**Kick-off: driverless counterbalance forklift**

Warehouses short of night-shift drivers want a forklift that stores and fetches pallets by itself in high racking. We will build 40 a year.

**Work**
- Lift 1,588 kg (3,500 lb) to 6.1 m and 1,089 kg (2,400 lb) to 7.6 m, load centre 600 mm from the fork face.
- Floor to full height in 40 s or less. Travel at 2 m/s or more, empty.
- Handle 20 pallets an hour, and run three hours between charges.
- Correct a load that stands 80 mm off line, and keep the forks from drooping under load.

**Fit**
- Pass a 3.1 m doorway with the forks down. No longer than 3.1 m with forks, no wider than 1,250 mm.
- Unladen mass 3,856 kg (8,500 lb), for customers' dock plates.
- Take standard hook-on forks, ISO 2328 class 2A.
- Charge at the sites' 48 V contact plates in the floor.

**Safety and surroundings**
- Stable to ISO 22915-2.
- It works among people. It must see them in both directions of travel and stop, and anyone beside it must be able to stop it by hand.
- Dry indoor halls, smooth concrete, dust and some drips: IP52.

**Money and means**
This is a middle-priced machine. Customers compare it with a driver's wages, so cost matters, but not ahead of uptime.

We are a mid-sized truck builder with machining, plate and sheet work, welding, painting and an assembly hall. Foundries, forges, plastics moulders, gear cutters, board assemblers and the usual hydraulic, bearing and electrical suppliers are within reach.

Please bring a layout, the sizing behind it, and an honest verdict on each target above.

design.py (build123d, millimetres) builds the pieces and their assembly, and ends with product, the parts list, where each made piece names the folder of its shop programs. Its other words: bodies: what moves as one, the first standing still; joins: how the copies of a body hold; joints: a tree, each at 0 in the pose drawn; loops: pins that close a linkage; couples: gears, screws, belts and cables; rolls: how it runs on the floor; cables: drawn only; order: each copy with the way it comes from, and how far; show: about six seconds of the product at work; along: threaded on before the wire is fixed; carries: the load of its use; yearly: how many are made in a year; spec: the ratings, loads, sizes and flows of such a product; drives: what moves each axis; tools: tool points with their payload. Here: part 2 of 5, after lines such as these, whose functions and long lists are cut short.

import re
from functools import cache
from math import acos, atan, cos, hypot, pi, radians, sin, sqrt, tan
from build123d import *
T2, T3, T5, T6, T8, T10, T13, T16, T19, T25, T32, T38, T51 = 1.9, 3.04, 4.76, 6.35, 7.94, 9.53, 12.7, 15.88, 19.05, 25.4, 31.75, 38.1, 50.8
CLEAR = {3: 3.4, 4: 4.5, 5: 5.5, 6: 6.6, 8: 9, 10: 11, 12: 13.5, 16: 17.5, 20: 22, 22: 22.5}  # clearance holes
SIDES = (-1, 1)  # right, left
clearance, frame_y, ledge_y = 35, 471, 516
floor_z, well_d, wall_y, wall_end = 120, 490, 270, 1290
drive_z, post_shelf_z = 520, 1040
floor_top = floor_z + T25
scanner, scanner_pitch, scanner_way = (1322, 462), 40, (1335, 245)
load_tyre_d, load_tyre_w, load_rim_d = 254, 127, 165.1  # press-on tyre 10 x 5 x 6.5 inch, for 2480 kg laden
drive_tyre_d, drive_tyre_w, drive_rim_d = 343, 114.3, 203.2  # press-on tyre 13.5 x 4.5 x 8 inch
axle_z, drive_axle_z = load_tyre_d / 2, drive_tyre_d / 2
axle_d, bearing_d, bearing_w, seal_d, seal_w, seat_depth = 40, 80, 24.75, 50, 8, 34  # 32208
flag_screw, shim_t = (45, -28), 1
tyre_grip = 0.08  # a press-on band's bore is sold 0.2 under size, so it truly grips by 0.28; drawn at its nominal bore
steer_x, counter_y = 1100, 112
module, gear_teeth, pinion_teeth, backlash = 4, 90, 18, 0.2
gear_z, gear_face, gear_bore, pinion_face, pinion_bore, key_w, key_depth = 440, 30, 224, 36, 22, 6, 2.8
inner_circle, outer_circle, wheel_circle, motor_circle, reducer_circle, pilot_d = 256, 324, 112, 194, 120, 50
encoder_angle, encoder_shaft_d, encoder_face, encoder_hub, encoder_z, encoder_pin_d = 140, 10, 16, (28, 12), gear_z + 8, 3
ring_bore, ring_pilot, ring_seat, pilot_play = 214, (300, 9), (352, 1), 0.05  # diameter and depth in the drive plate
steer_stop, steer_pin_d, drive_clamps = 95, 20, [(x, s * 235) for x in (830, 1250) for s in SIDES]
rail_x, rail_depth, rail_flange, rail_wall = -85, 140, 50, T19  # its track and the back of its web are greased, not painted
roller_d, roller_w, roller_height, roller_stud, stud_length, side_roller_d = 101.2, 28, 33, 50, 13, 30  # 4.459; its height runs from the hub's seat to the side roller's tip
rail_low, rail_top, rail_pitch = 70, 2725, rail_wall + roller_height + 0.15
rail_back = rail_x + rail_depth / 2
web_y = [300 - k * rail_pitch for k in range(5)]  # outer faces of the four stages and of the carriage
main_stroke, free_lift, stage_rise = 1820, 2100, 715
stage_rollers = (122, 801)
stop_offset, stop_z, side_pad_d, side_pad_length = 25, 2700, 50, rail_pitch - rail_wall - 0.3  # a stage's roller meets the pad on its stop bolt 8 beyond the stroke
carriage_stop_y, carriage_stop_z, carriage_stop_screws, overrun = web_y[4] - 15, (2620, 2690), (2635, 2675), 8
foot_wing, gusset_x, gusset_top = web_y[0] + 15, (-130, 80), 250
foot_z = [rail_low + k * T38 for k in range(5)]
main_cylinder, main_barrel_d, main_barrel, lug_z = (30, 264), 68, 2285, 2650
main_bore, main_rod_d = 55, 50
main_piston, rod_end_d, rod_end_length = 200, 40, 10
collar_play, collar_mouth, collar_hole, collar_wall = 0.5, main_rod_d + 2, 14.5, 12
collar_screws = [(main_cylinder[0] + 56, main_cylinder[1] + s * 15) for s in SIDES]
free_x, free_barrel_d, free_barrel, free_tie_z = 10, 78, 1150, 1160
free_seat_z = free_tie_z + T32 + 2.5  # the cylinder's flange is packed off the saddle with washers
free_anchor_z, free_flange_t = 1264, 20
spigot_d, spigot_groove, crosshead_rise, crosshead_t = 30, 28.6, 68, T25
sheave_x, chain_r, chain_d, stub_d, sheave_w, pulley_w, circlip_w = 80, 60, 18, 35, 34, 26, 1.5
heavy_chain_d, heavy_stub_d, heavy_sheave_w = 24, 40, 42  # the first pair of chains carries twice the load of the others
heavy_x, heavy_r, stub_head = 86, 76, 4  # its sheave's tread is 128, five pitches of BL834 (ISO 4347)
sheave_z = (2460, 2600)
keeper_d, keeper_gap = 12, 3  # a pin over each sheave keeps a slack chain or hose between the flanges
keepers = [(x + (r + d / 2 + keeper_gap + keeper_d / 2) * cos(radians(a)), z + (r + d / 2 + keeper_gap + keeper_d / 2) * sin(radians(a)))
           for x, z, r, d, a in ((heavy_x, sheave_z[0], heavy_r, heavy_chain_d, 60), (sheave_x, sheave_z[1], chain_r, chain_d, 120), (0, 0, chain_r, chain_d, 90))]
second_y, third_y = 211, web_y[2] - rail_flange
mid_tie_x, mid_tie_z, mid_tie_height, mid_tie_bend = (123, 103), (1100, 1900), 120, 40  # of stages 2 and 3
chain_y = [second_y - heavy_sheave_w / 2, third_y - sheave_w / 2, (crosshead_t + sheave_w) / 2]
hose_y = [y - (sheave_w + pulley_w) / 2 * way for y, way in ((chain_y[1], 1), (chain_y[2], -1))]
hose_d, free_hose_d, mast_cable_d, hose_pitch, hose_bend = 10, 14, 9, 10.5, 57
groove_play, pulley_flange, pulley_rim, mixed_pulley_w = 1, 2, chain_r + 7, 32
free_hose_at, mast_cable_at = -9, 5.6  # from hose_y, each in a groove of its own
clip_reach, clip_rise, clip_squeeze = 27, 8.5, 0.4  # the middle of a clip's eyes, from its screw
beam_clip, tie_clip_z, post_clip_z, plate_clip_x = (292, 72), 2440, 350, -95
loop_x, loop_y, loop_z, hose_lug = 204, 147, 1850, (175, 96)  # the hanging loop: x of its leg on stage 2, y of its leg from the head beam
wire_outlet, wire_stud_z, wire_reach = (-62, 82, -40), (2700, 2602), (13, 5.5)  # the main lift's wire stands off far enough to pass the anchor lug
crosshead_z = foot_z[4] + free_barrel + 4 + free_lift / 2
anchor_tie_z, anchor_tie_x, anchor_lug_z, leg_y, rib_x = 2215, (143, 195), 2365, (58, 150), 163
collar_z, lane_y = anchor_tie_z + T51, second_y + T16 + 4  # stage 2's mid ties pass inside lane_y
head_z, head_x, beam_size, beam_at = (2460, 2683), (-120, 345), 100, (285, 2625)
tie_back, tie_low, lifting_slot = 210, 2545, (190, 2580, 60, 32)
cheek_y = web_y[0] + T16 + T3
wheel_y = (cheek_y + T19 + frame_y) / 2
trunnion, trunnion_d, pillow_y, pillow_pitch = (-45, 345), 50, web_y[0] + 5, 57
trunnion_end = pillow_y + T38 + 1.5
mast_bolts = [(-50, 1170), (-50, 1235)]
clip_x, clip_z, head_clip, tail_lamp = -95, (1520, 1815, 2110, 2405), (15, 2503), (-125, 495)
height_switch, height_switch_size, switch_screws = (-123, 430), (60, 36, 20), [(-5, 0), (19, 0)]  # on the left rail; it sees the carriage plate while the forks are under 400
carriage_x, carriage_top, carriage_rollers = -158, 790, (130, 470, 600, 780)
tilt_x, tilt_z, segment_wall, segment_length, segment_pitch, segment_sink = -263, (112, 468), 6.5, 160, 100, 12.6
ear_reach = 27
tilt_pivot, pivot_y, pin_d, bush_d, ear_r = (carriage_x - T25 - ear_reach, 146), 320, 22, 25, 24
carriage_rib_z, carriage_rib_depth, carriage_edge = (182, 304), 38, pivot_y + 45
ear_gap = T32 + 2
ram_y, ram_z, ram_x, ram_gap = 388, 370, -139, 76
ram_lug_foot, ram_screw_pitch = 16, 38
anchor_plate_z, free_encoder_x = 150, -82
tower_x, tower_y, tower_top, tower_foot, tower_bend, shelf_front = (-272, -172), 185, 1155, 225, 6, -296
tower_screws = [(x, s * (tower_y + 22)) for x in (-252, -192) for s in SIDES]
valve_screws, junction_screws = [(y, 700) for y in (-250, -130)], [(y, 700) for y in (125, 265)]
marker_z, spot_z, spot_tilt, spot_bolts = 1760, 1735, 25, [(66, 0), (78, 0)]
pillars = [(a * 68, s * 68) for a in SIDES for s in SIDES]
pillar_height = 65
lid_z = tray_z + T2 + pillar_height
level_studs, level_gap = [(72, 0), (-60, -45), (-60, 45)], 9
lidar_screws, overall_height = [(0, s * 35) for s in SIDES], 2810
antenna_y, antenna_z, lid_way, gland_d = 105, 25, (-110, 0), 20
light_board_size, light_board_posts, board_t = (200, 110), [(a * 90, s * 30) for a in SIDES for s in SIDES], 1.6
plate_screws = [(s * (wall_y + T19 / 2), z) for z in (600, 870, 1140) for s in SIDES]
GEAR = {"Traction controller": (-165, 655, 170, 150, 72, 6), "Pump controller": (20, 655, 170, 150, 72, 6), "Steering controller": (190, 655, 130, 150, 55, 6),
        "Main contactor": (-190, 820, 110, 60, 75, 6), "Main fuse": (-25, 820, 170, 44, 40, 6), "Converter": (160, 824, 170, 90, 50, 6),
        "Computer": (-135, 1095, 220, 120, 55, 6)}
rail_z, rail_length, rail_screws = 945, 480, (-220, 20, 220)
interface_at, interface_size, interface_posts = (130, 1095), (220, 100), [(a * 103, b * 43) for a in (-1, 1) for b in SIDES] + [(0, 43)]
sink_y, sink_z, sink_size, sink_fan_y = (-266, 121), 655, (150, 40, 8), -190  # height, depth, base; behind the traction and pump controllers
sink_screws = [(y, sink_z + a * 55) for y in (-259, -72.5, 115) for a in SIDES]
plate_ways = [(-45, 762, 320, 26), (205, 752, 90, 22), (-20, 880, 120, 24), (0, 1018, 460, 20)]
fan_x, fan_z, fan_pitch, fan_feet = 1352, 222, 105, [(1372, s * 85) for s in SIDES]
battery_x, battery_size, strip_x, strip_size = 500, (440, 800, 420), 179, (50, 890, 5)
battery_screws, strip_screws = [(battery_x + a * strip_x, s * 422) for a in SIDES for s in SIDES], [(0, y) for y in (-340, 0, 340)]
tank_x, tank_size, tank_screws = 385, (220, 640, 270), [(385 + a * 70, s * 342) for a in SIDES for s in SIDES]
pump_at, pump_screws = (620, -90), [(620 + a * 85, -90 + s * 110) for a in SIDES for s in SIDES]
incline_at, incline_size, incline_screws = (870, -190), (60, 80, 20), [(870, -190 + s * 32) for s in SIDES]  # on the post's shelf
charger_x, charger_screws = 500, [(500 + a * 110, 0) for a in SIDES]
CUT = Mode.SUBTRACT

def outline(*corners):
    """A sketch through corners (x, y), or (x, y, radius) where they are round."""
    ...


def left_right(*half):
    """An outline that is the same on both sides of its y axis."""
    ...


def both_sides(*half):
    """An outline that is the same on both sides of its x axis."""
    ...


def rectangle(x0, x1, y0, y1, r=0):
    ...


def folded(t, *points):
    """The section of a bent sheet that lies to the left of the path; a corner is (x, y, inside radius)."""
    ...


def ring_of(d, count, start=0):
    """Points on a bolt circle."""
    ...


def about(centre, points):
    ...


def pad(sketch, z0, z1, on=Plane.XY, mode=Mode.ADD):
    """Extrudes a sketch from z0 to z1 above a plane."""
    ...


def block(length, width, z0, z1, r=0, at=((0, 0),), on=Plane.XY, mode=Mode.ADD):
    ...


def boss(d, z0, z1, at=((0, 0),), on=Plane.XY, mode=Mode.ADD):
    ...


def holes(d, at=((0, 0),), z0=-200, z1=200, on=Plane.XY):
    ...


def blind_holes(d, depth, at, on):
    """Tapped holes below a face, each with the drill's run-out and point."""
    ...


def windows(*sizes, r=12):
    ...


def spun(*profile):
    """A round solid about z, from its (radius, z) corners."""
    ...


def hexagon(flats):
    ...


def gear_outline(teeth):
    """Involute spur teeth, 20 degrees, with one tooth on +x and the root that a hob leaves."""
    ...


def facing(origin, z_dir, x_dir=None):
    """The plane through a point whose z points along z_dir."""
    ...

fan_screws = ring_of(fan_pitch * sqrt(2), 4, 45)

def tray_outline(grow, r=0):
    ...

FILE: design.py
def make_light_band():
    with BuildPart() as p:
        pad(tray_outline(8, 22), 0, T19)
        pad(tray_outline(-12, 8), 0, T19, mode=CUT)
        block(22, 68, 0, T19, 4, at=[(x, y + s * 23) for (x, y), s in zip(pillars, SIDES)])  # two lugs locate it on the rear pillars
        holes(12, pillars[:2])
    return p.part


def make_band_gasket():
    """Foam 4 thick, which the lid squeezes to 2.85; it takes up the acrylic's tolerance."""
    with BuildPart() as p:
        pad(tray_outline(-2, 16), 0, 4)
        pad(tray_outline(-12, 8), 0, 4, mode=CUT)
    return p.part


def make_head_lid():
    with BuildPart() as p:
        pad(tray_outline(-2, 16), 0, T6)
        holes(CLEAR[6], pillars)
        holes(6, level_studs)
        holes(gland_d + 0.5, [lid_way])
    return p.part


def make_head_pillar():
    with BuildPart() as p:
        pad(hexagon(10), 0, pillar_height)
        boss(6, -10, 0)
        holes(6, z0=pillar_height - 14, z1=pillar_height)
    return p.part


def make_levelling_spacer():
    """The three are faced to length so that the lidar stands level."""
    with BuildPart() as p:
        add(spun((CLEAR[6] / 2, 0), (8, 0), (8, level_gap), (CLEAR[6] / 2, level_gap)))
    return p.part


def make_levelling_plate():
    with BuildPart() as p:
        pad(both_sides((-72, 58, 10), (50, 58, 10), (88, 14, 10)), 0, T5)
        holes(CLEAR[6], level_studs)
        holes(CLEAR[5], lidar_screws)
    return p.part


lidar_z = lid_z + T6 + level_gap + T5


def make_lidar():
    with BuildPart() as p:
        block(104, 104, 0, 62, 14)
        chamfer(p.edges().group_by(Axis.Z)[-1], 7)
        boss(84, 62, 78)
        boss(15, -64, -50, [(s * 18, 26) for s in SIDES], Plane.YZ)
        holes(5, lidar_screws, 0, 12)
    return p.part


def make_lidar_window():
    with BuildPart() as p:
        top = overall_height - lidar_z
        add(spun((0, 78), (35, 78), (33, top - 12), (40, top - 10), (40, top - 3), (36, top), (0, top)))
    return p.part


def make_antenna():
    """Its stud points to -z; the whip hangs along -y."""
    with BuildPart() as p:
        boss(12, -12, 0)
        pad(hexagon(19), 0, 8)
        boss(16, 8, 54)
        whip = facing((0, 0, 44), (0, -1, 0))
        with Locations(whip):
            add(spun((0, -10), (11, -10), (11, 80), (9, 90), (7, 250, 5), (0, 250)))
    return p.part


def stud_lamp(length, width, stud, reach):
    with BuildPart() as p:
        block(width, length, 0, 15, width / 2 - 3)
        fillet(p.edges().group_by(Axis.Z)[-1], 5)
        boss(stud, -reach, 0)
    return p.part


def make_spot_bracket():
    """Drawn on the post's front face: x points forward."""
    with BuildPart() as p:
        pad(folded(T5, (0, 32), (0, -40, 6.5), (95, -40)), -16, 16, Plane.XZ)
        holes(CLEAR[6], [(0, a * 20) for a in SIDES], -9, 9, Plane.YZ)
        holes(CLEAR[5], spot_bolts)
    return p.part


SPOT = Plane((80, 0, 22), x_dir=(0, 1, 0), z_dir=(cos(radians(spot_tilt)), 0, -sin(radians(spot_tilt))))


def make_spot_lamp():
    with BuildPart() as p:
        with Locations(SPOT):
            add(spun((0, -36), (30, -36, 8), (46, -12, 10), (46, 32), (40, 32), (40, 28), (0, 28)))
        block(26, 22, T5 - 40, -10, 8, at=[(72, 0)])
        holes(5, spot_bolts, T5 - 40, T5 - 27)
    return p.part


def make_spot_lens():
    with BuildPart() as p:
        with Locations(SPOT):
            add(spun((0, 28), (40, 28), (40, 31), (0, 36)))
    return p.part


def make_light_board():
    with BuildPart() as p:
        block(*light_board_size, 0, board_t, 5)
        holes(3.2, light_board_posts)
    return p.part


def board_spacer(height):
    with BuildPart() as p:
        pad(hexagon(5.5), 0, height)
        holes(3)
    return p.part


# ---------------------------------------------------------------- Wheels, traction and steering
def tyre(d, width, rim):
    with BuildPart() as p:
        add(spun(*[(r, s * z, e) for s in SIDES for r, z, e in ((rim / 2, width / 2, 0), (rim / 2 + 7, width / 2, 0), (rim / 2 + 7, width / 2 - 2, 0), (d / 2, width / 2 - 6, 7))[::-s]]))
    return p.part


def make_wheel_hub():
    with BuildPart() as p:
        r, half, seat = (load_rim_d + tyre_grip) / 2, load_tyre_w / 2, bearing_d / 2 - 0.01
        side = [(seat - 5, half - seat_depth), (seat, half - seat_depth), (seat, half - 1), (seat + 1, half), (r - 1, half), (r, half - 1)]
        add(spun(*side, *[(x, -z) for x, z in side[::-1]]))
    return p.part


def make_bearing_cone():
    with BuildPart() as p:
        add(spun((axle_d / 2, 2), (27, 2), (31, 3), (36, bearing_w - 6), (30, bearing_w - 2), (27, bearing_w), (axle_d / 2, bearing_w)))
    return p.part


def make_bearing_cup():
    with BuildPart() as p:
        add(spun((30.1, 0), (bearing_d / 2, 0), (bearing_d / 2, 19), (36.17, 19)))
    return p.part


def make_wheel_seal():
    with BuildPart() as p:
        add(spun((seal_d / 2, 2), (27, 2), (28, 6), (37, 6), (37, 0), (bearing_d / 2, 0), (bearing_d / 2, seal_w), (seal_d / 2, seal_w)))
    return p.part


spacer_z = load_tyre_w / 2 - seat_depth + bearing_w


def make_wheel_spacer():
    with BuildPart() as p:
        length = frame_y - wheel_y - spacer_z - shim_t
        add(spun((axle_d / 2 + 0.1, 0), (seal_d / 2 - 1, 0), (seal_d / 2, 1), (seal_d / 2, length), (axle_d / 2 + 0.1, length)))
    return p.part


def make_wheel_shim():
    """DIN 988; its thickness is chosen to leave the bearings 0.05 of end play between the welded plates."""
    with BuildPart() as p:
        boss(seal_d, 0, shim_t)
        holes(axle_d + 0.2)
    return p.part


def make_wheel_axle():
    with BuildPart() as p:
        length, r = frame_y + T19 - cheek_y, axle_d / 2 - 0.02
        add(spun((0, -length), (r - 1.5, -length), (r, 1.5 - length), (r, -0.5), (r - 0.5, 0), (0, 0)))
        blind_holes(10, 20, [(0, 0)], Plane.XY)
    return p.part


def make_axle_flag():
    with BuildPart() as p:
        with BuildSketch():
            with BuildLine():
                CenterArc((0, 0), 26, 0, 360)
                CenterArc(flag_screw, 14, 0, 360)
            make_hull()
        extrude(amount=T6)
        holes(CLEAR[10], [(0, 0), flag_screw])
    return p.part


hub_face = 30  # the gearbox's wheel flange, from the steering axis


def make_drive_rim():
    with BuildPart() as p:
        r, half = (drive_rim_d + tyre_grip) / 2, drive_tyre_w / 2
        add(spun((35.05, hub_face - 20), (84, hub_face - 20), (84, -half), (r - 1, -half), (r, 1 - half), (r, half - 1), (r - 1, half), (84, half), (84, hub_face), (36, hub_face), (35.05, hub_face - 1)))
        holes(CLEAR[12], ring_of(wheel_circle, 5))
    return p.part


WHEEL = facing((0, 0, drive_axle_z), (0, 1, 0))


def gear_spigot(z, way):
    """Centres the steering gear by its bore."""
    r = (gear_bore - pilot_play) / 2
    return spun((ring_bore / 2, z), (r, z), (r, z + 5 * way), (r - 1, z + 6 * way), (ring_bore / 2, z + 6 * way))


def make_gearbox_case():
    with BuildPart() as p:
        boss(200, 62, 165, on=WHEEL)
        fillet(p.edges().group_by(Axis.Y)[-1].filter_by(GeomType.CIRCLE), 20)
        boss(92, drive_axle_z, 360, [(0, counter_y)])
        block(208, 320, 352, gear_z - 15, 100, [(0, 56)])
        boss(282, gear_z - 15, gear_z)
        add(gear_spigot(gear_z, 1))
        holes(176, z0=68, z1=138, on=WHEEL)
        holes(60.1, z0=50, z1=155, on=WHEEL)
        holes(46, [(0, counter_y)], drive_axle_z, 262)
        holes(35.1, [(0, counter_y)], 260, 418)
        holes(192, [(0, counter_y)], 372, 408)
        holes(42, z0=372, z1=gear_z)
        holes(25.1, z0=360, z1=375)
        holes(12, ring_of(inner_circle, 8, 22.5), gear_z - 22, gear_z)
        holes(8, ring_of(motor_circle, 4, 45), gear_z - 20, gear_z)
    return p.part


def make_gearbox_output():
    with BuildPart() as p:
        with Locations(WHEEL):
            add(spun((0, hub_face - 14), (34, hub_face - 14), (35, hub_face - 13), (35, hub_face), (75, hub_face), (75, hub_face + 20), (30, hub_face + 20), (30, 68.2), (85, 68.2), (85, 91.7), (30, 91.7), (30, 154.8), (0, 154.8)))
        holes(12, ring_of(wheel_circle, 5), hub_face, hub_face + 20, WHEEL)
    return p.part


def make_gearbox_countershaft():
    with BuildPart() as p:
        add(spun((0, 232), (16, 232), (20, 245), (20, 261.8), (17.5, 261.8), (17.5, 375), (93, 375), (93, 405), (17.5, 405), (17.5, 417.8), (0, 417.8)))
    return p.part


def make_gearbox_input():
    with BuildPart() as p:
        add(spun((0, 360.2), (12.5, 360.2), (12.5, 375), (18.7, 375), (18.7, 435), (10, 435), (10, 405), (0, 405)))
        pad(rectangle(0, 10 + key_depth, -key_w / 2, key_w / 2), 405, 435, mode=CUT)
    return p.part


def make_traction_stator():
    with BuildPart() as p:
        add(spun((15.05, 0), (106, 0), (106, 14), (86, 14), (86, 40), (88, 40), (88, 270), (86, 270), (86, 310, 10), (15.05, 310), (15.05, 285), (76, 285), (76, 240), (52.5, 240), (52.5, 70), (76, 70), (76, 25), (15.05, 25)))
        block(50, 110, 215, 290, 6, [(105, 0)])
        boss(12, 290, 306, [(112, k * 34) for k in (-1, 0, 1)])
        holes(CLEAR[8], ring_of(motor_circle, 4, 45), 0, 14)
    return p.part


def make_traction_rotor():
    with BuildPart() as p:
        add(spun((0, -33), (9.99, -33), (9.99, -4.9), (15, -4.9), (15, 25.2), (20, 25.2), (20, 70), (52, 70), (52, 240), (20, 240), (20, 284.8), (15, 284.8), (15, 316), (60, 316), (60, 326), (12, 326), (12, 365), (6, 365), (6, 390), (0, 390)))
        pad(rectangle(0, 12.5, 0.01 - key_w / 2, key_w / 2 - 0.01), -30, -8)
    return p.part


def make_traction_brake():
    with BuildPart() as p:
        add(spun((64, 310), (76, 310), (76, 366, 3), (12.5, 366), (12.5, 326.3), (64, 326.3)))
        block(12, 20, 340, 400, 3, [(-80, 0)])
    return p.part


def make_traction_encoder():
    with BuildPart() as p:
        add(spun((6.1, 366), (29, 366), (29, 410, 3), (0, 410), (0, 392), (6.1, 392)))
        boss(14, 25, 44, [(0, 392)], Plane.YZ)
    return p.part


def make_slewing_inner():
    with BuildPart() as p:
        add(spun((ring_bore / 2, 0), (144.9, 0), (144.9, 19), (150, 25), (144.9, 31), (144.9, 45), (ring_bore / 2, 45)))
        add(gear_spigot(0, -1))
        holes(steer_pin_d - 0.03, [(inner_circle / 2, 0)], 20, 45)
        holes(CLEAR[12], ring_of(inner_circle, 8, 22.5))
    return p.part


def make_slewing_outer():
    with BuildPart() as p:
        r = (ring_pilot[0] - pilot_play) / 2
        add(spun((145, 6), (175, 6), (175, 51), (r, 51), (r, 56), (r - 1, 57), (145, 57), (145, 31), (150.1, 25), (145, 19)))
        holes(12, ring_of(outer_circle, 8, 22.5))
    return p.part


def make_steering_gear():
    with BuildPart() as p:
        pad(gear_outline(gear_teeth), 0, gear_face)
        holes(gear_bore)
        holes(CLEAR[12], ring_of(inner_circle, 8, 22.5))
    return p.part


def make_steering_pinion():
    with BuildPart() as p:
        pad(gear_outline(pinion_teeth), 0, pinion_face)
        holes(pinion_bore)
        pad(rectangle(0, pinion_bore / 2 + key_depth, -key_w / 2, key_w / 2), 0, pinion_face, mode=CUT)  # DIN 6885 keyway
    return p.part


def make_encoder_pinion():
    with BuildPart() as p:
        pad(gear_outline(pinion_teeth), 0, encoder_face)
        boss(encoder_hub[0], -encoder_hub[1], 0)
        holes(encoder_shaft_d)
        holes(encoder_pin_d, [(0, -encoder_hub[1] / 2)], on=Plane.YZ)
    return p.part


pinion_z = gear_z - 3
drive_top = drive_z + T25


def make_steering_reducer():
    with BuildPart() as p:
        add(spun((12.55, pinion_z + pinion_face + 4 - drive_top), (pilot_d / 2 - 0.1, pinion_z + pinion_face + 4 - drive_top), (pilot_d / 2 - 0.1, 0), (48, 0), (48, 115), (10, 115), (10, 100), (38, 100), (38, 20), (12.55, 20)))
        block(104, 104, 0, 12, 8)
        holes(25.1, z0=0, z1=12)
        holes(CLEAR[8], ring_of(reducer_circle, 4, 45), 0, 12)
    return p.part


def make_steering_output():
    with BuildPart() as p:
        low = pinion_z - drive_top
        add(spun((0, low + 1), (pinion_bore / 2 - 0.01, low + 1), (pinion_bore / 2 - 0.01, low + pinion_face), (12.5, low + pinion_face), (12.5, 20.2), (36, 20.2), (36, 60), (0, 60)))
        pad(rectangle(0, pinion_bore / 2 + 2.5, 0.02 - key_w / 2, key_w / 2 - 0.02), low + 4, low + pinion_face - 3)
        holes(8, z0=low, z1=low + 24)
    return p.part


def make_steering_sun():
    with BuildPart() as p:
        add(spun((0, 60.3), (9.9, 60.3), (9.9, 115), (7, 115), (7, 90), (0, 90)))
    return p.part


def make_steering_stator():
    with BuildPart() as p:
        block(82, 82, 115, 275, 10)
        boss(70, 275, 305)
        block(30, 44, 225, 265, 4, [(-52, 0)])
        holes(46, z0=130, z1=255)
        holes(14.1, z0=115, z1=270)
    return p.part


def make_steering_rotor():
    with BuildPart() as p:
        add(spun((0, 92), (7, 92), (7, 130.2), (22.5, 130.2), (22.5, 254.8), (7, 254.8), (7, 268), (0, 268)))
    return p.part


def make_pinion_washer():
    with BuildPart() as p:
        boss(32, 0, 3)
        holes(8.4)
    return p.part


def make_steering_encoder():
    with BuildPart() as p:
        add(spun((5.1, -75), (15, -75), (pilot_d / 2 - 0.1, -40), (pilot_d / 2 - 0.1, 0), (29, 0), (29, 55, 3), (0, 55), (0, -10), (5.1, -10)))
        block(40, 94, 0, 5, 10)
        holes(CLEAR[5], ring_of(78, 2, 90), 0, 5)
    return p.part


def make_encoder_shaft():
    with BuildPart() as p:
        seat = encoder_z - drive_top
        boss(encoder_shaft_d - 0.02, -110, -10.2)
        boss(14, seat + encoder_face, -75.5)
        holes(encoder_pin_d, [(0, seat - encoder_hub[1] / 2)], on=Plane.YZ)
    return p.part


# ---------------------------------------------------------------- Electrics and hydraulics
def gear_screws(name):
    _, _, width, height, _, _ = GEAR[name]
    return [(a * (width / 2 - 9), b * (height / 2 - 9)) for a in SIDES for b in (SIDES if height > 80 else (0,))]


def make_electrical_plate():
    with BuildPart() as p:
        pad(rectangle(-wall_y - T19, wall_y + T19, 560, 1170, 8), 0, T6)
        holes(CLEAR[8], plate_screws)
        for name, (y, z, _, _, _, screw) in GEAR.items():
            holes(screw, about((y, z), gear_screws(name)))
        holes(5, [(y, rail_z) for y in rail_screws])
        holes(3, about(interface_at, interface_posts))
        holes(CLEAR[5], sink_screws)
        windows(*plate_ways, r=9)
    return p.part


def plate_unit(name, studs=0, fins=0, plugs=0):
    """A bought unit on the electrical plate, with its power studs, cooling fins and signal plugs."""
    _, _, width, height, depth, screw = GEAR[name]
    with BuildPart() as p:
        block(width, height, 0, 6, 4)
        block(width - 36, height, 6, depth - 14, 6)
        holes(CLEAR[screw], gear_screws(name))
        if studs:
            boss(14, depth - 14, depth, [((k - (studs - 1) / 2) * (width - 60) / (studs - 1), height / 2 - 20) for k in range(studs)])
        if fins:
            block(3, height / 2, depth - 14, depth, at=[((k - (fins - 1) / 2) * (width - 56) / (fins - 1), height / 4 - 8) for k in range(fins)])
        if plugs:
            block(26, 16, depth - 14, depth - 2, 2, [((k - (plugs - 1) / 2) * 34, 16 - height / 2) for k in range(plugs)])
    return p.part


def make_heat_sink():
    """Lies on heat paste behind the electrical plate, which is z = 0; its fan blows into the fins."""
    with BuildPart() as p:
        height, depth, base = sink_size
        length, middle = sink_y[1] - sink_y[0], sum(sink_y) / 2
        block(length, height, -base, 0, at=[(middle, sink_z)])
        block(length, 2, -depth, -base, at=[(middle, sink_z + k * (height - 2) / 16) for k in range(-8, 9)])
        block(12, 12, -depth, -base, at=about((sink_fan_y, sink_z), fan_screws))
        holes(4, about((sink_fan_y, sink_z), fan_screws), -depth, 14 - depth)
        holes(5, sink_screws, -base, 0)
    return p.part


def make_inclination_sensor():
    """Lies on z = 0, with its socket toward +x."""
    with BuildPart() as p:
        length, width, height = incline_size
        block(length, width, 0, height, 4)
        boss(12, length / 2, length / 2 + 12, [(0, height / 2)], Plane.YZ)
        holes(CLEAR[5], [(x - incline_at[0], y - incline_at[1]) for x, y in incline_screws])
    return p.part


def make_horn():
    with BuildPart() as p:
        add(spun((0, -10), (3, -10), (3, 0), (26, 0), (26, 34, 4), (8, 36), (8, 28), (0, 28)))
    return p.part


def make_top_hat_rail():
    """IEC 60715, 35 x 7.5."""
    with BuildPart() as p:
        pad(left_right((13.5, 0), (13.5, 6.5), (17.5, 6.5), (17.5, 7.5), (12.5, 7.5), (12.5, 1)), -rail_length / 2, rail_length / 2, Plane.YZ)
        holes(CLEAR[5], [(y, 0) for y in rail_screws])
    return p.part


def rail_unit(modules, pitch=22.5):
    with BuildPart() as p:
        width = modules * pitch
        block(width, 96, 7.5, 68)
        block(pitch - 1.5, 56, 68, 76, at=[((k + 0.5) * pitch - width / 2, 0) for k in range(modules)])
        for s in SIDES:
            pad(outline((s * 17.6, 7.5), (s * 19.2, 7.5), (s * 19.2, 3), (s * 18.2, 3), (s * 17, 6.4), (s * 17.6, 6.4)), -width / 2, width / 2, Plane.YZ)
    return p.part


def make_interface_board():
    with BuildPart() as p:
        block(*interface_size, 0, board_t, 3)
        holes(3.2, interface_posts)
    return p.part


def make_interface_spacer():
    with BuildPart() as p:
        pad(hexagon(5.5), 0, 10)
        boss(3, -4.5, 0)
        holes(3, z0=3, z1=10)
    return p.part


def make_fan_bracket():
    with BuildPart() as p:
        pad(folded(T3, (0, fan_z - floor_top + 70), (0, 0, 3), (32, 0)), -100, 100, Plane.XZ)
        face = Plane.YZ.shift_origin((0, 0, fan_z - floor_top))
        holes(112, z0=-9, z1=9, on=face)
        holes(CLEAR[4], fan_screws, -9, 9, face)
        holes(CLEAR[6], [(x - fan_x, y) for x, y in fan_feet], -9, 9)
    return p.part


def make_fan():
    with BuildPart() as p:
        block(120, 120, 0, 25, 6)
        holes(114)
        boss(44, 0, 25)
        for k in range(7):
            block(39, 20, -0.7, 0.7, on=Plane((Rot(0, 0, k * 360 / 7) * Pos(39, 0, 12) * Rot(35, 0, 0))))
        holes(CLEAR[4], fan_screws)
    return p.part


def make_fan_guard():
    with BuildPart() as p:
        for d in range(116, 20, -16):
            boss(d, 0, 1.6)
            holes(d - 3.2)
        for turn in (-45, 45):
            block(fan_pitch * sqrt(2), 3, 0, 1.6, on=Plane.XY.rotated((0, 0, turn)))
        boss(9, 0, 1.6, fan_screws)
        holes(CLEAR[4], fan_screws)
    return p.part


def make_scanner():
    """Hangs from z = 0 and looks along +x."""
    with BuildPart() as p:
        block(100, 104, -48, 0, 14)
        add(spun((0, -48), (43, -48), (36, -78), (0, -78)))
        block(100, 104, -90, -78, 22)
        block(10, 50, -78, -48, at=[(-45, 0)])
        boss(14, -62, -50, [(0, -24)], Plane.YZ)
        holes(6, [(0, a * scanner_pitch / 2) for a in SIDES], -14, 0)
    return p.part


def case_on_feet(size, screws, centre):
    """A steel case with a foot flange at each end."""
    with BuildPart() as p:
        block(*size[:2], 0, size[2], 12)
        block(size[0] - 40, size[1] + 84, 0, 6, 8)
        holes(CLEAR[10], [(x - centre, y) for x, y in screws], 0, 6)
    return p.part

def make_battery():
    with BuildPart() as p:
        add(case_on_feet(battery_size, battery_screws, battery_x))
        block(battery_size[0] - 40, battery_size[1] - 40, battery_size[2], battery_size[2] + 6, 10)
        block(70, 50, battery_size[2] + 6, battery_size[2] + 36, 5, [(130, 90), (-130, 340)])
        block(140, battery_size[1] + 90, 100, 114, 20)  # a handle at each end
        block(112, 32, 100, 114, 6, [(0, s * (battery_size[1] / 2 + 16)) for s in SIDES], mode=CUT)
    return p.part


def make_oil_tank():
    with BuildPart() as p:
        add(case_on_feet(tank_size, tank_screws, tank_x))
        block(tank_size[0] - 6, tank_size[1] - 6, 3, tank_size[2] - 3, 9, mode=CUT)
        boss(80, tank_size[2] - 150, tank_size[2] + 36, [(0, -220)])
        boss(50, tank_size[2], tank_size[2] + 36, [(0, 250)])
        boss(30, tank_size[0] / 2, tank_size[0] / 2 + 15, [(290, 50)], Plane.YZ)
    return p.part


PUMP = facing((0, 0, 108), (0, 1, 0))


def make_pump_motor():
    with BuildPart() as p:
        with Locations(PUMP):
            add(spun((0, -190), (88, -190, 15), (88, -150), (96, -150), (96, 150), (88, 150), (88, 180), (0, 180)))
        block(200, 40, 0, 10, 5, [(0, s * 110) for s in SIDES])
        block(110, 40, 10, 40, at=[(0, s * 110) for s in SIDES])
        block(70, 110, 195, 228, 6, [(0, -60)])
        boss(12, 228, 244, [(0, -60 + k * 34) for k in (-1, 0, 1)])
        holes(CLEAR[10], [(x - pump_at[0], y - pump_at[1]) for x, y in pump_screws], 0, 10)
    return p.part


def make_gear_pump():
    with BuildPart() as p:
        block(130, 100, 180, 196, 30, on=PUMP)
        block(86, 104, 196, 305, 25, on=PUMP)
        boss(26, 158, 178, [(0, 255)])
    return p.part


def valve_block(length, height, depth, coils, screws, d):
    with BuildPart() as p:
        block(length, height, 0, depth, 3)
        boss(34, depth, depth + 30, [((k - (coils - 1) / 2) * 40, 0) for k in range(coils)])
        holes(CLEAR[d], screws)
    return p.part


def make_charge_collector():
    with BuildPart() as p:
        block(250, 120, -12, 0, 10)
        block(170, 36, -20, -12, 6, [(0, s * 32) for s in SIDES])
        boss(10, 0, 30, [(0, s * 12) for s in SIDES])
        holes(CLEAR[6], [(x - charger_x, y) for x, y in charger_screws])
    return p.part


# ---------------------------------------------------------------- Mast
def channel():
    """A rail stands along z; the outer face of its web is y = 0, and it opens toward +y."""
    with BuildPart() as p:
        half = rail_depth / 2
        pad(left_right((half, 0), (half, rail_flange), (half - rail_wall, rail_flange), (half - rail_wall, rail_wall)), rail_low, rail_top)
    return p.part


def make_outer_rail_right():
    with BuildPart() as p:
        add(channel())
        holes(CLEAR[16], [(stop_offset, stop_z)], on=Plane.XZ)
        holes(6, [(clip_x - rail_x, z) for z in clip_z] + [(tail_lamp[0] - rail_x, tail_lamp[1])], on=Plane.XZ)
    return p.part


def make_outer_rail_left():
    with BuildPart() as p:
        add(make_outer_rail_right())
        holes(5, about((height_switch[0] - rail_x, height_switch[1]), switch_screws), on=Plane.XZ)
        mirror(about=Plane.YZ, mode=Mode.REPLACE)
    return p.part


def make_stage_rail():
    with BuildPart() as p:
        add(channel())
        holes(roller_stud, [(0, z) for z in stage_rollers], on=Plane.XZ)
        holes(CLEAR[16], [(a * stop_offset, stop_z) for a in SIDES], on=Plane.XZ)
    return p.part


def make_side_pad():
    """Screwed inside a rail's head by the stop bolt. The next stage's web slides on it, and it is faced to leave that web its play."""
    with BuildPart() as p:
        r, length = side_pad_d / 2, side_pad_length
        add(spun((8, 0), (r - 1, 0), (r, 1), (r, length - 1.5), (r - 1.5, length), (8, length)))
    return p.part


def mid_tie(x, y):
    """Bent from flat; its arms are welded to the backs of two rails."""
    with BuildPart() as p:
        pad(folded(T16, (rail_back, y), (x, y, mid_tie_bend), (x, -y, mid_tie_bend), (rail_back, -y)), -mid_tie_height / 2, mid_tie_height / 2)
    return p.part


def make_second_mid_tie():
    return mid_tie(mid_tie_x[0], second_y)


def make_third_mid_tie():
    return mid_tie(mid_tie_x[1], third_y)


relief_x = rail_back + 4  # ties stand back from the rails that pass them


def make_outer_foot():
    """Its wings lie along the rails' webs, and hang from the gussets."""
    with BuildPart() as p:
        pad(both_sides((relief_x, web_y[1] + 4), (rail_back, web_y[1] + 4), (rail_back, web_y[0]), (gusset_x[0] - 10, web_y[0]), (gusset_x[0] - 10, foot_wing, 8),
                       (gusset_x[1] + 10, foot_wing, 10), (105, 200)), 0, T38)
        holes(spigot_d, [(main_cylinder[0], s * main_cylinder[1]) for s in SIDES])
        holes(8, [(rail_back, s * web_y[0]) for s in SIDES])  # relief for the rails' corners
    return p.part


def make_foot_gusset():
    """Takes a main cylinder's 36 kN up into the rail's web, at 30 MPa."""
    with BuildPart() as p:
        (x0, x1), low = gusset_x, foot_z[1]
        pad(outline((x0, low), (x1, low), (x1, low + 30, 10), (rail_back - 10, gusset_top, 20), (x0, gusset_top, 15)), 0, T13)
    return p.part


def make_second_foot():
    with BuildPart() as p:
        pad(both_sides((relief_x, web_y[2] + 4), (rail_back, web_y[2] + 4), (rail_back, web_y[1] - 3), (-10, web_y[1] - 3), (6, 224), (75, 220, 10)), 0, T38)
    return p.part


def make_third_foot():
    with BuildPart() as p:
        pad(both_sides((relief_x, web_y[3] + 4), (rail_back, web_y[3] + 4), (rail_back, web_y[2]), (relief_x, web_y[2]), (relief_x + 4, second_y - 4), (45, second_y - 4, 8), (58, 140), (85, 70, 20)), 0, T38)
        holes(16, [(heavy_x - heavy_r, s * chain_y[0]) for s in SIDES])
    return p.part


def make_inner_foot():
    with BuildPart() as p:
        pad(both_sides((free_x - 39, 30), (rail_back, 50), (rail_back, web_y[3]), (45, web_y[3], 8), (45, 85), (75, 55, 20)), 0, T38)
        holes(16, [(sheave_x - chain_r, s * chain_y[1]) for s in SIDES])
        holes(spigot_d, [(free_x, 0)])
    return p.part


def make_clip_post():
    """Stands on the inner foot and anchors the lines that come down from stage 3's pulley."""
    with BuildPart() as p:
        pad(left_right((14, 0), (14, post_clip_z + 14, 6)), 0, T10)
        holes(6, [(0, post_clip_z)])
    return p.part


def make_mast_trunnion():
    with BuildPart() as p:
        r, length = trunnion_d / 2 - 0.1, trunnion_end - web_y[0]
        add(spun((0, 0), (r, 0), (r, length - 2), (r - 2, length), (0, length)))
        blind_holes(12, 20, [(0, 0)], Plane.XY.offset(length))
    return p.part


def make_trunnion_cap():
    with BuildPart() as p:
        boss(trunnion_d + 10, 0, T5)
        holes(CLEAR[12])
    return p.part


def pad_plate(t, d):
    with BuildPart() as p:
        pad(rectangle(-95, -28, mast_bolts[0][1] - 32, mast_bolts[1][1] + 32, 8), 0, t)
        holes(d, mast_bolts)
    return p.part


def make_mast_pad():
    return pad_plate(T16, 16)


def make_mast_shim():
    """Cut from the gauge that fills the gap between pad and cheek."""
    return pad_plate(T3, CLEAR[16])


def make_head_plate():
    with BuildPart() as p:
        (x0, x1), (z0, z1) = head_x, head_z
        pad(outline((x0, z0), (260, z0, 120), (x1, 2525, 30), (x1, z1, 25), (x0, z1)), 0, T25)
        holes(6, [(head_clip[0], head_clip[1] + clip_reach)])
        windows(lifting_slot, r=15)
    return p.part


def make_head_beam():
    with BuildPart() as p:
        block(beam_size, beam_size, -web_y[0], web_y[0], 16)
        block(beam_size - 16, beam_size - 16, -web_y[0], web_y[0], 8, mode=CUT)
        holes(6, [(0, y) for y in height_screws] + [(beam_clip[0] - beam_at[0], s * beam_clip[1]) for s in SIDES], -beam_size, 0, facing((0, 0, 0), (0, 1, 0)))
    return p.part


height_screws = (-245, -145)
wire_y = (sum(height_screws) / 2 + wire_outlet[1], -wire_outlet[1])


def make_anchor_tie():
    """Carries the main cylinders' collars and anchors the first pair of chains."""
    with BuildPart() as p:
        (x0, x1), clasp = anchor_tie_x, main_cylinder[1] - 21
        pad(both_sides((x0, lane_y, 30), (66, lane_y), (54, clasp), (6, clasp), (relief_x + 6, web_y[1] + 4), (rail_back, web_y[1] + 4), (rail_back, web_y[0]), (0, web_y[0] + 22),
                       (x1, web_y[0] + 22, 15)), 0, T51)
        holes(main_barrel_d + 2, [(main_cylinder[0], s * main_cylinder[1]) for s in SIDES])
        holes(CLEAR[16], [(heavy_x + heavy_r, s * chain_y[0]) for s in SIDES])
        blind_holes(12, 24, [(x, s * y) for s in SIDES for x, y in collar_screws], Plane.XY.offset(T51))
    return p.part


def make_barrel_collar():
    """Holds a main barrel's head sideways against buckling, and lets it slide lengthwise, greased, as the mast bends. Its mouth passes the rod but not the barrel.
    Its holes are wide (ISO 273 coarse), so that it is screwed down where the barrel stands."""
    with BuildPart() as p:
        (x, y), half = main_cylinder, collar_mouth / 2
        x0, x1, outer = rail_back + 2, collar_screws[0][0] + 20, y + main_barrel_d / 2 + collar_wall
        pad(outline((x + half, y), (x + half, lane_y, 2), (x1, lane_y, 8), (x1, outer, 20), (x0, outer, 20), (x0, y - 10, 10), (x - half, lane_y + 1, 1), (x - half, y)), 0, T13)
        holes(main_barrel_d + collar_play, [main_cylinder])
        holes(collar_hole, collar_screws)
    return p.part


def make_anchor_hanger():
    with BuildPart() as p:
        pad(rectangle(110, 180, anchor_tie_z + T51, head_z[0]), 0, T13)
    return p.part


def make_second_cheek():
    with BuildPart() as p:
        pad(outline((rail_back, 2400), (138, 2400, 40), (155, tie_low, 15), (tie_back, tie_low), (tie_back, rail_top), (rail_back, rail_top)), 0, T25)
        holes(heavy_stub_d, [(heavy_x, sheave_z[0])])
        holes(keeper_d - 0.03, keepers[:1])
    return p.part


def make_second_tie():
    with BuildPart() as p:
        inner, low = second_y, anchor_lug_z + T19
        pad(left_right((leg_y[0], tie_low + 35, 12), (leg_y[0], low), (leg_y[1], low), (leg_y[1], tie_low, 8), (inner, tie_low), (inner, rail_top)), 0, T19)
        holes(6, [(s * (hose_y[0] - clip_reach), tie_clip_z) for s in SIDES] + [(wire_y[0], wire_stud_z[0])])
    return p.part


def make_anchor_lug():
    with BuildPart() as p:
        pad(outline((mid_tie_x[0], leg_y[0] - 7, 8), (tie_back + 8, leg_y[0] - 7), (tie_back + 8, leg_y[1] + 3), (mid_tie_x[0], leg_y[1] + 3, 8)), 0, T19)
        holes(CLEAR[16], [(sheave_x + chain_r, chain_y[1])])
        windows((*hose_lug, 24, 34), r=10)
    return p.part


def make_anchor_rib():
    """Makes a tee of the second tie's leg, which then carries its chain at 60 MPa."""
    with BuildPart() as p:
        back, low = tie_back - T19, anchor_lug_z + T19
        pad(outline((rib_x, low), (back, low), (back, 2670), (back - 6, 2670), (rib_x, 2590, 20)), 0, T25)
    return p.part


def make_cylinder_lug():
    with BuildPart() as p:
        inner = second_y + T25
        pad(outline((relief_x, inner), (80, inner), (60, web_y[0] - 4, 20), (relief_x, web_y[0] - 4, 20)), 0, T38)
        holes(CLEAR[16], [main_cylinder])
    return p.part


def make_third_cheek():
    with BuildPart() as p:
        pad(outline((rail_back, 2558), (sheave_x + 37, 2558, 35), (sheave_x + 37, rail_top - T38), (rail_back, rail_top - T38)), 0, T19)
        holes(stub_d, [(sheave_x, sheave_z[1])])
        holes(keeper_d - 0.03, keepers[1:2])
    return p.part


def make_third_tie():
    with BuildPart() as p:
        outer = web_y[2] - 10
        pad(both_sides((97, 84, 15), (50, 100), (50, third_y, 5), (rail_back, third_y), (rail_back, outer), (125, outer, 15), (140, 120)), 0, T38)
    return p.part


def make_inner_tie():
    with BuildPart() as p:
        pad(left_right((55, rail_top - 110, 15), (68, rail_top - 138), (web_y[3] - 6, rail_top - 138), (web_y[3] - 6, rail_top)), 0, T13)
        holes(6, [(wire_y[1], wire_stud_z[1])])
        holes(CLEAR[8], stop_screws)
    return p.part


stop_screws = [(s * (carriage_stop_y + T16 / 2), z) for s in SIDES for z in carriage_stop_screws]
roller_plate_x, lug_x, lug_top = -40, -27, carriage_stop_z[0] - free_lift - overrun


def make_carriage_stop():
    """Screwed to the inner tie once the carriage is in; the roller plate's lug meets its underside."""
    with BuildPart() as p:
        pad(rectangle(roller_plate_x + 3, rail_back, *carriage_stop_z), 0, T16)
        holes(8, [(z, T16 / 2) for z in carriage_stop_screws], on=Plane.YZ)
    return p.part


free_screws = [(free_x + 26, s * 58) for s in SIDES]


def make_cylinder_saddle():
    with BuildPart() as p:
        r = free_barrel_d / 2 + 1
        pad(both_sides((free_x + r, r, r - 2), (rail_back, r), (rail_back, web_y[3] - 6), (2, web_y[3] - 6), (2, 88), (12, 75), (75, 75, 15)), 0, T32)
        holes(12, free_screws)
    return p.part


def grooved_pin(d, groove_d, groove_w, length, grooves, head=0):
    """A pin from z = 0, with a circlip groove that starts at each of grooves; its head lies under z = 0."""
    with BuildPart() as p:
        r = d / 2 - 0.02
        cuts = [c for z in grooves for c in ((r, z), (groove_d / 2, z), (groove_d / 2, z + groove_w), (r, z + groove_w))]
        foot = [(0, -head), (d / 2 + head - 1, -head), (d / 2 + head, 1 - head), (d / 2 + head, 0), (r, 0)] if head else [(0, 0), (r - 1, 0), (r, 1)]
        add(spun(*foot, *cuts, (r, length - 1), (r - 1, length), (0, length)))
    return p.part


def make_sheave_stub():
    return grooved_pin(heavy_stub_d, heavy_stub_d - 2.5, 1.85, T25 + heavy_sheave_w + 5.5, [T25 + heavy_sheave_w], stub_head)


def make_pulley_stub():
    return grooved_pin(stub_d, stub_d - 2, 1.6, T19 + sheave_w + pulley_w + 6, [T19 + sheave_w + pulley_w], stub_head)


crosshead_span = crosshead_t / 2 + sheave_w + pulley_w


def make_crosshead_axle():
    return grooved_pin(stub_d, stub_d - 2, 1.6, 2 * crosshead_span + 9, [2.9, 2 * crosshead_span + 4.5])


def make_crosshead():
    with BuildPart() as p:
        pad(left_right((32, -crosshead_rise), (32, 25, 40), (14, keepers[2][1] + 15, 12)), 0, crosshead_t)
        holes(keeper_d - 0.03, keepers[2:])
        holes(stub_d)
        blind_holes(16, 28, [(0, 0)], facing((0, -crosshead_rise, crosshead_t / 2), (0, -1, 0)))
    return p.part


def pulley(width, *grooves):
    """Each groove is given by its place from the hub's middle, its width and its line's diameter: every line runs on the chain's own radius."""
    with BuildPart() as p:
        bore, hub, top = stub_d / 2 + 0.1, pulley_w - 0.2, width - 0.2
        rim = [(r, pulley_w / 2 - middle + a * w / 2) for middle, w, d in grooves for r, a in ((pulley_rim, -1), (chain_r - d / 2, -1), (chain_r - d / 2, 1), (pulley_rim, 1))]
        well = [(28, top), (28, hub)] if top > hub else []  # the circlip lies in it
        add(spun((bore, 0.2), (pulley_rim, 0.2), *rim, (pulley_rim, top), *well, (bore, hub)))
    return p.part


def make_hose_pulley():
    return pulley(pulley_w, (0, pulley_w - 2 * pulley_flange - 0.4, hose_d))


def make_mixed_pulley():
    return pulley(mixed_pulley_w, *[(middle, d + groove_play, d) for middle, d in ((mast_cable_at, mast_cable_d), (free_hose_at, free_hose_d))])


def sheave_ring(bore, width):
    with BuildPart() as p:
        r, mid = bore / 2 + 7.5, width / 2
        add(spun((bore / 2, 0), (r, 0), (r, mid - 6), (r + 6, mid), (r, mid + 6), (r, width), (bore / 2, width)))
    return p.part


def sheave(bore, width, link, pitch_r):
    """For a leaf chain whose plates are link high; it runs between the flanges with 0.7 or more to spare."""
    with BuildPart() as p:
        r, mid, tread = bore / 2 + 7.6, width / 2, pitch_r - link / 2
        rim = [(r, 1), (tread + 9, 1), (tread + 9, 3), (tread, 3.5)]
        add(spun(*rim, *[(x, width - z) for x, z in rim[::-1]], (r, mid + 6), (r + 6, mid), (r, mid - 6)))
    return p.part


roller_groove, roller_groove_d, roller_face = 23, 57, roller_height - 3


def make_roller_hub():
    """A combined roller's weld-in hub. Its plug weld fills the hole and is ground flush with the web's face, which is the next stage's track.
    The small side roller, which runs on the next web, is set by its eccentric."""
    with BuildPart() as p:
        r, collar = roller_stud / 2 - 0.1, roller_face - roller_w - 0.1
        add(spun((0, -stud_length), (r - 3, -stud_length), (r, 3 - stud_length), (r, 0), (33.5, 0), (33.5, collar), (30, collar), (30, roller_groove),
                 (roller_groove_d / 2, roller_groove), (roller_groove_d / 2, roller_groove + 2.15), (30, roller_groove + 2.15), (30, roller_face), (0, roller_face)))
        boss(side_roller_d, -9, 9, [(0, roller_height - side_roller_d / 2)], Plane.YZ)
    return p.part


def make_mast_roller():
    with BuildPart() as p:
        back = roller_face - roller_w
        add(spun((30.05, back), (roller_d / 2, back, 2), (roller_d / 2, roller_face, 3), (37, roller_face), (37, roller_groove), (30.05, roller_groove)))
    return p.part


port_z, free_port = 22, 45


def cylinder_barrel(d, bore, rod, length, room, spigot=20):
    """A lift cylinder stands on z = 0; its piston runs in the last room of its length, under the gland."""
    with BuildPart() as p:
        add(spun((0, -spigot), (spigot_d / 2 - 1.1, -spigot), (spigot_d / 2 - 0.1, 1 - spigot), (spigot_d / 2 - 0.1, 0), (d / 2, 0), (d / 2, length - 2), (d / 2 - 2, length), (rod / 2 + 0.05, length),
                 (rod / 2 + 0.05, length - 40), (bore / 2, length - 40), (bore / 2, length - 40 - room), (12, length - 40 - room), (12, 12), (0, 12)))
        holes(16, [(0, port_z)], 0, d / 2, Plane.YZ)
    return p.part


def make_main_barrel():
    """Its spigot passes through the outer foot and takes a circlip under it."""
    with BuildPart() as p:
        add(cylinder_barrel(main_barrel_d, main_bore, main_rod_d, main_barrel, main_stroke + main_piston, T38 + 7))
        top = -T38 - 1
        add(spun((spigot_groove / 2, top), (spigot_d, top), (spigot_d, top - circlip_w - 0.1), (spigot_groove / 2, top - circlip_w - 0.1)), mode=CUT)
    return p.part


def make_main_rod():
    """Solid. Its long piston keeps it in line with the barrel at full stroke, and its end is turned down to clear the lug's weld."""
    with BuildPart() as p:
        low, top = main_barrel - 40 - main_stroke - main_piston, lug_z - foot_z[1]
        piston, r, end, neck = main_bore / 2 - 0.05, main_rod_d / 2, rod_end_d / 2, top - rod_end_length
        add(spun((0, low), (piston, low), (piston, low + main_piston), (r, low + main_piston), (r, neck - (r - end)), (end, neck), (end, top), (8, top), (8, top - 32), (0, top - 32)))
    return p.part


def make_free_barrel():
    with BuildPart() as p:
        add(cylinder_barrel(free_barrel_d, 63, 45, free_barrel, free_lift / 2 + 40))
        boss(28, 34, free_port, [(0, port_z)], Plane.YZ)
        holes(16, [(0, port_z)], 0, free_port, Plane.YZ)
        for z, flange, d, places in ((free_seat_z, both_sides((0, 33), (8, 74, 6), (44, 74, 6), (50, 20)), 12, [(x - free_x, y) for x, y in free_screws]),
                                     (free_anchor_z, both_sides((0, 33), (40, 50, 10), (80, 50, 10)), 16, [(chain_r, s * chain_y[2]) for s in SIDES])):
            seat = z - foot_z[4]
            pad(flange, seat, seat + free_flange_t)
            holes(63, z0=seat - 1, z1=seat + free_flange_t + 1)
            holes(CLEAR[d], places, seat, seat + free_flange_t)
    return p.part


def make_free_rod():
    with BuildPart() as p:
        low, top = free_barrel - 80, crosshead_z - foot_z[4]
        add(spun((0, low), (31.45, low), (31.45, low + 40), (22.5, low + 40), (22.5, top), (8, top), (8, top + 24), (0, top + 24)))
    return p.part


# The tension nuts take up 64 on the heavy chains, 56 on the second pair and 42 on the free lift: over 3 % of each one's working length.
anchor_thread, heavy_thread, anchor_neck, anchor_pin_d, anchor_pin_z = 120, 160, 33, 4, 6


def chain_anchor(length, link, width):
    """For a leaf chain that is link high and width wide; the thread's tip is z = 0."""
    with BuildPart() as p:
        half, eye = link / 2 + 1, length + anchor_neck
        boss(16, 0, length)
        holes(anchor_pin_d, [(0, anchor_pin_z)], on=Plane.YZ)
        pad(left_right((half, length), (half, eye + half, half - 1)), -width / 2, width / 2, Plane.XZ)
        block(30, 0.23 * width, eye - half - 2, eye + half + 2, at=[(0, s * 0.23 * width) for s in SIDES], mode=CUT)
        boss(0.44 * link, -width / 2, width / 2, [(0, eye)], Plane.XZ)
    return p.part


def make_port_fitting():
    """M16 x 1.5 port, ISO 9974."""
    with BuildPart() as p:
        boss(16, -12, 0)
        pad(hexagon(22), 0, 10)
        boss(18, 10, 22)
        holes(9)
    return p.part


def make_port_elbow():
    """M16 x 1.5 port, ISO 9974; it is turned to face the hose and locked by its nut."""
    with BuildPart() as p:
        boss(16, -12, 0)
        pad(hexagon(22), 0, 10)
        block(20, 20, 10, 36, 3)
        boss(18, -24, 0, [(0, 26)], Plane.XZ)
        holes(9, z0=-12, z1=30)
        holes(9, [(0, 26)], -24, 0, Plane.XZ)
    return p.part


def line_clip(*lines):
    """Its lining squeezes each line, given by its place from the clip's middle and its diameter."""
    with BuildPart() as p:
        x0, x1 = -clip_reach - max(a + d / 2 for a, d in lines) - 4, -clip_reach - min(a - d / 2 for a, d in lines) + 4
        pad(rectangle(x0, 8, -7, 7, 3), 0, 2)
        pad(outline((x0, 0), (x1, 0), (x1, 2 * clip_rise, 7), (x0, 2 * clip_rise, 7)), -7, 7, Plane.XZ)
        for a, d in lines:
            holes(d - clip_squeeze, [(-clip_reach - a, clip_rise)], on=Plane.XZ)
        holes(CLEAR[6])
    return p.part


def make_height_switch():
    """Lies on z = 0 and looks along +x."""
    with BuildPart() as p:
        length, width, height = height_switch_size
        block(length, width, 0, height, 3)
        boss(12, -length / 2 - 12, -length / 2, [(0, height / 2)], Plane.YZ)
        holes(CLEAR[5], [(-x, y) for x, y in switch_screws])
    return p.part


def wire_stud(reach):
    """Takes the eye of a draw wire, this far from its seat."""
    with BuildPart() as p:
        add(spun((0, -8), (3, -8), (3, 0), (2.5, 0), (2.5, reach + 2.5), (4.5, reach + 2.5), (4.5, reach + 4.5), (0, reach + 4.5)))
        pad(hexagon(10), 0, reach - 2.5)
    return p.part


def make_wire_encoder():
    """Hangs under z = 0; the wire leaves upward over a roller on its arm."""
    with BuildPart() as p:
        x, y, z = wire_outlet
        block(60, 120, -5, 0, 5)
        pad(outline((-22, 30), (-38, 18), (x + 2, y - 4), (x + 12, y - 4)), z - 5, z + 5)
        boss(12, -y - 4, 6 - y, [(x + 6, z)], Plane.XZ)
        block(80, 76, -70, -5, 12)
        boss(50, 40, 70, [(0, -38)], Plane.YZ)
        holes(CLEAR[6], [(0, s * 50) for s in SIDES])
    return p.part


# ---------------------------------------------------------------- Carriage
def make_roller_plate():
    with BuildPart() as p:
        x = roller_plate_x
        pad(outline((carriage_x, 78), (x, 78, 25), (x, lug_top - 90), (lug_x, lug_top - 60), (lug_x, lug_top), (x, lug_top, 2), (x, 835, 25), (-135, 835, 15), (carriage_x, carriage_top - 10)), 0, T16)
        holes(roller_stud, [(rail_x, z) for z in carriage_rollers])
    return p.part


ram_screws = [(s * ram_y + a * (ram_gap + T19) / 2, ram_z + b * ram_screw_pitch) for s in SIDES for a in SIDES for b in SIDES]


def make_carriage_plate():
    with BuildPart() as p:
        wing = ram_y + ram_gap / 2 + 28
        pad(left_right((240, 60, 15), (carriage_edge, 100, 15), (carriage_edge, 240, 40), (wing, ram_z - 80, 12), (wing, ram_z + 68, 12), (300, 520, 40), (300, carriage_top)), 0, T25)
        windows((0, 420, 110, 130), (0, 620, 110, 200), *[(s * 185, 490, 120, 200) for s in SIDES], r=25)
        windows(*[(s * ram_y, ram_z, ram_gap + 2, 78) for s in SIDES], r=8)
        holes(8, valve_screws + ram_screws)
        holes(6, junction_screws)
    return p.part


def make_carriage_rib():
    with BuildPart() as p:
        x, end = carriage_x - T25, carriage_edge - 8
        pad(both_sides((x, end), (x - 20, end, 8), (x - carriage_rib_depth, end - 60, 60)), 0, T25)
    return p.part


def make_chain_plate():
    with BuildPart() as p:
        inner = web_y[4] - T16
        pad(rectangle(carriage_x, free_x - chain_r + 17, -inner, inner), 0, T25)
        holes(16, [(free_x - chain_r, s * chain_y[2]) for s in SIDES])
        holes(6, [at for s in SIDES for at in ((free_encoder_x, s * 50), (plate_clip_x, s * (hose_y[1] - clip_reach)))])
        holes(18, [(free_encoder_x - 54, 0)])
    return p.part


def make_carriage_shelf():
    with BuildPart() as p:
        pad(both_sides((carriage_x, 300), (shelf_front, 300, 20)), 0, T10)
        holes(8, tower_screws)
        holes(40, [(-250, 0)])
    return p.part


def make_shelf_gusset():
    with BuildPart() as p:
        x = carriage_x - T25
        pad(outline((x, 660), (x - 20, 660), (shelf_front + 12, carriage_top - 25), (shelf_front + 12, carriage_top), (x, carriage_top)), 0, T10)
    return p.part


def ear(reach, t, d):
    """A lug that stands on y = 0, with its hole at reach."""
    with BuildPart() as p:
        pad(left_right((ear_r + 8, 0), (ear_r, reach + ear_r, 20)), 0, t)
        holes(d, [(0, reach)])
    return p.part


def make_pin_ear():
    return ear(ear_reach, T19, pin_d)


def make_bush_ear():
    return ear(tilt_pivot[0] - tilt_x - T25, T32, bush_d)


def make_ram_lug():
    """Slides over a tilt cylinder's trunnion; the load presses it onto the carriage plate."""
    with BuildPart() as p:
        reach, half = ram_x - carriage_x, ram_screw_pitch + 12
        pad(left_right((half, 0), (half, ram_lug_foot), (24, ram_lug_foot, 3), (21, reach + 21, 18)), 0, T19)
        holes(bush_d, [(0, reach)])
        holes(CLEAR[8], [(a * ram_screw_pitch, 0) for a in SIDES], on=facing((0, 0, T19 / 2), (0, 1, 0)))
    return p.part


pin_span = ear_gap + 2 * T19 + 1  # between the circlips


def make_tilt_pin():
    return grooved_pin(pin_d, pin_d - 1, 1.3, pin_span + 8, [2.7, pin_span + 4])


def dry_bush(length):
    """ISO 3547, lined with PTFE: it needs no grease, and slips long before its pin turns in the ears."""
    with BuildPart() as p:
        add(spun((pin_d / 2 + 0.02, 0), (bush_d / 2 + 0.02, 0), (bush_d / 2 + 0.02, length), (pin_d / 2 + 0.02, length)))
    return p.part


tilt_ends = [(ram_z - tilt_pivot[1]) * sin(radians(a)) for a in (-2.1, 4.1)]
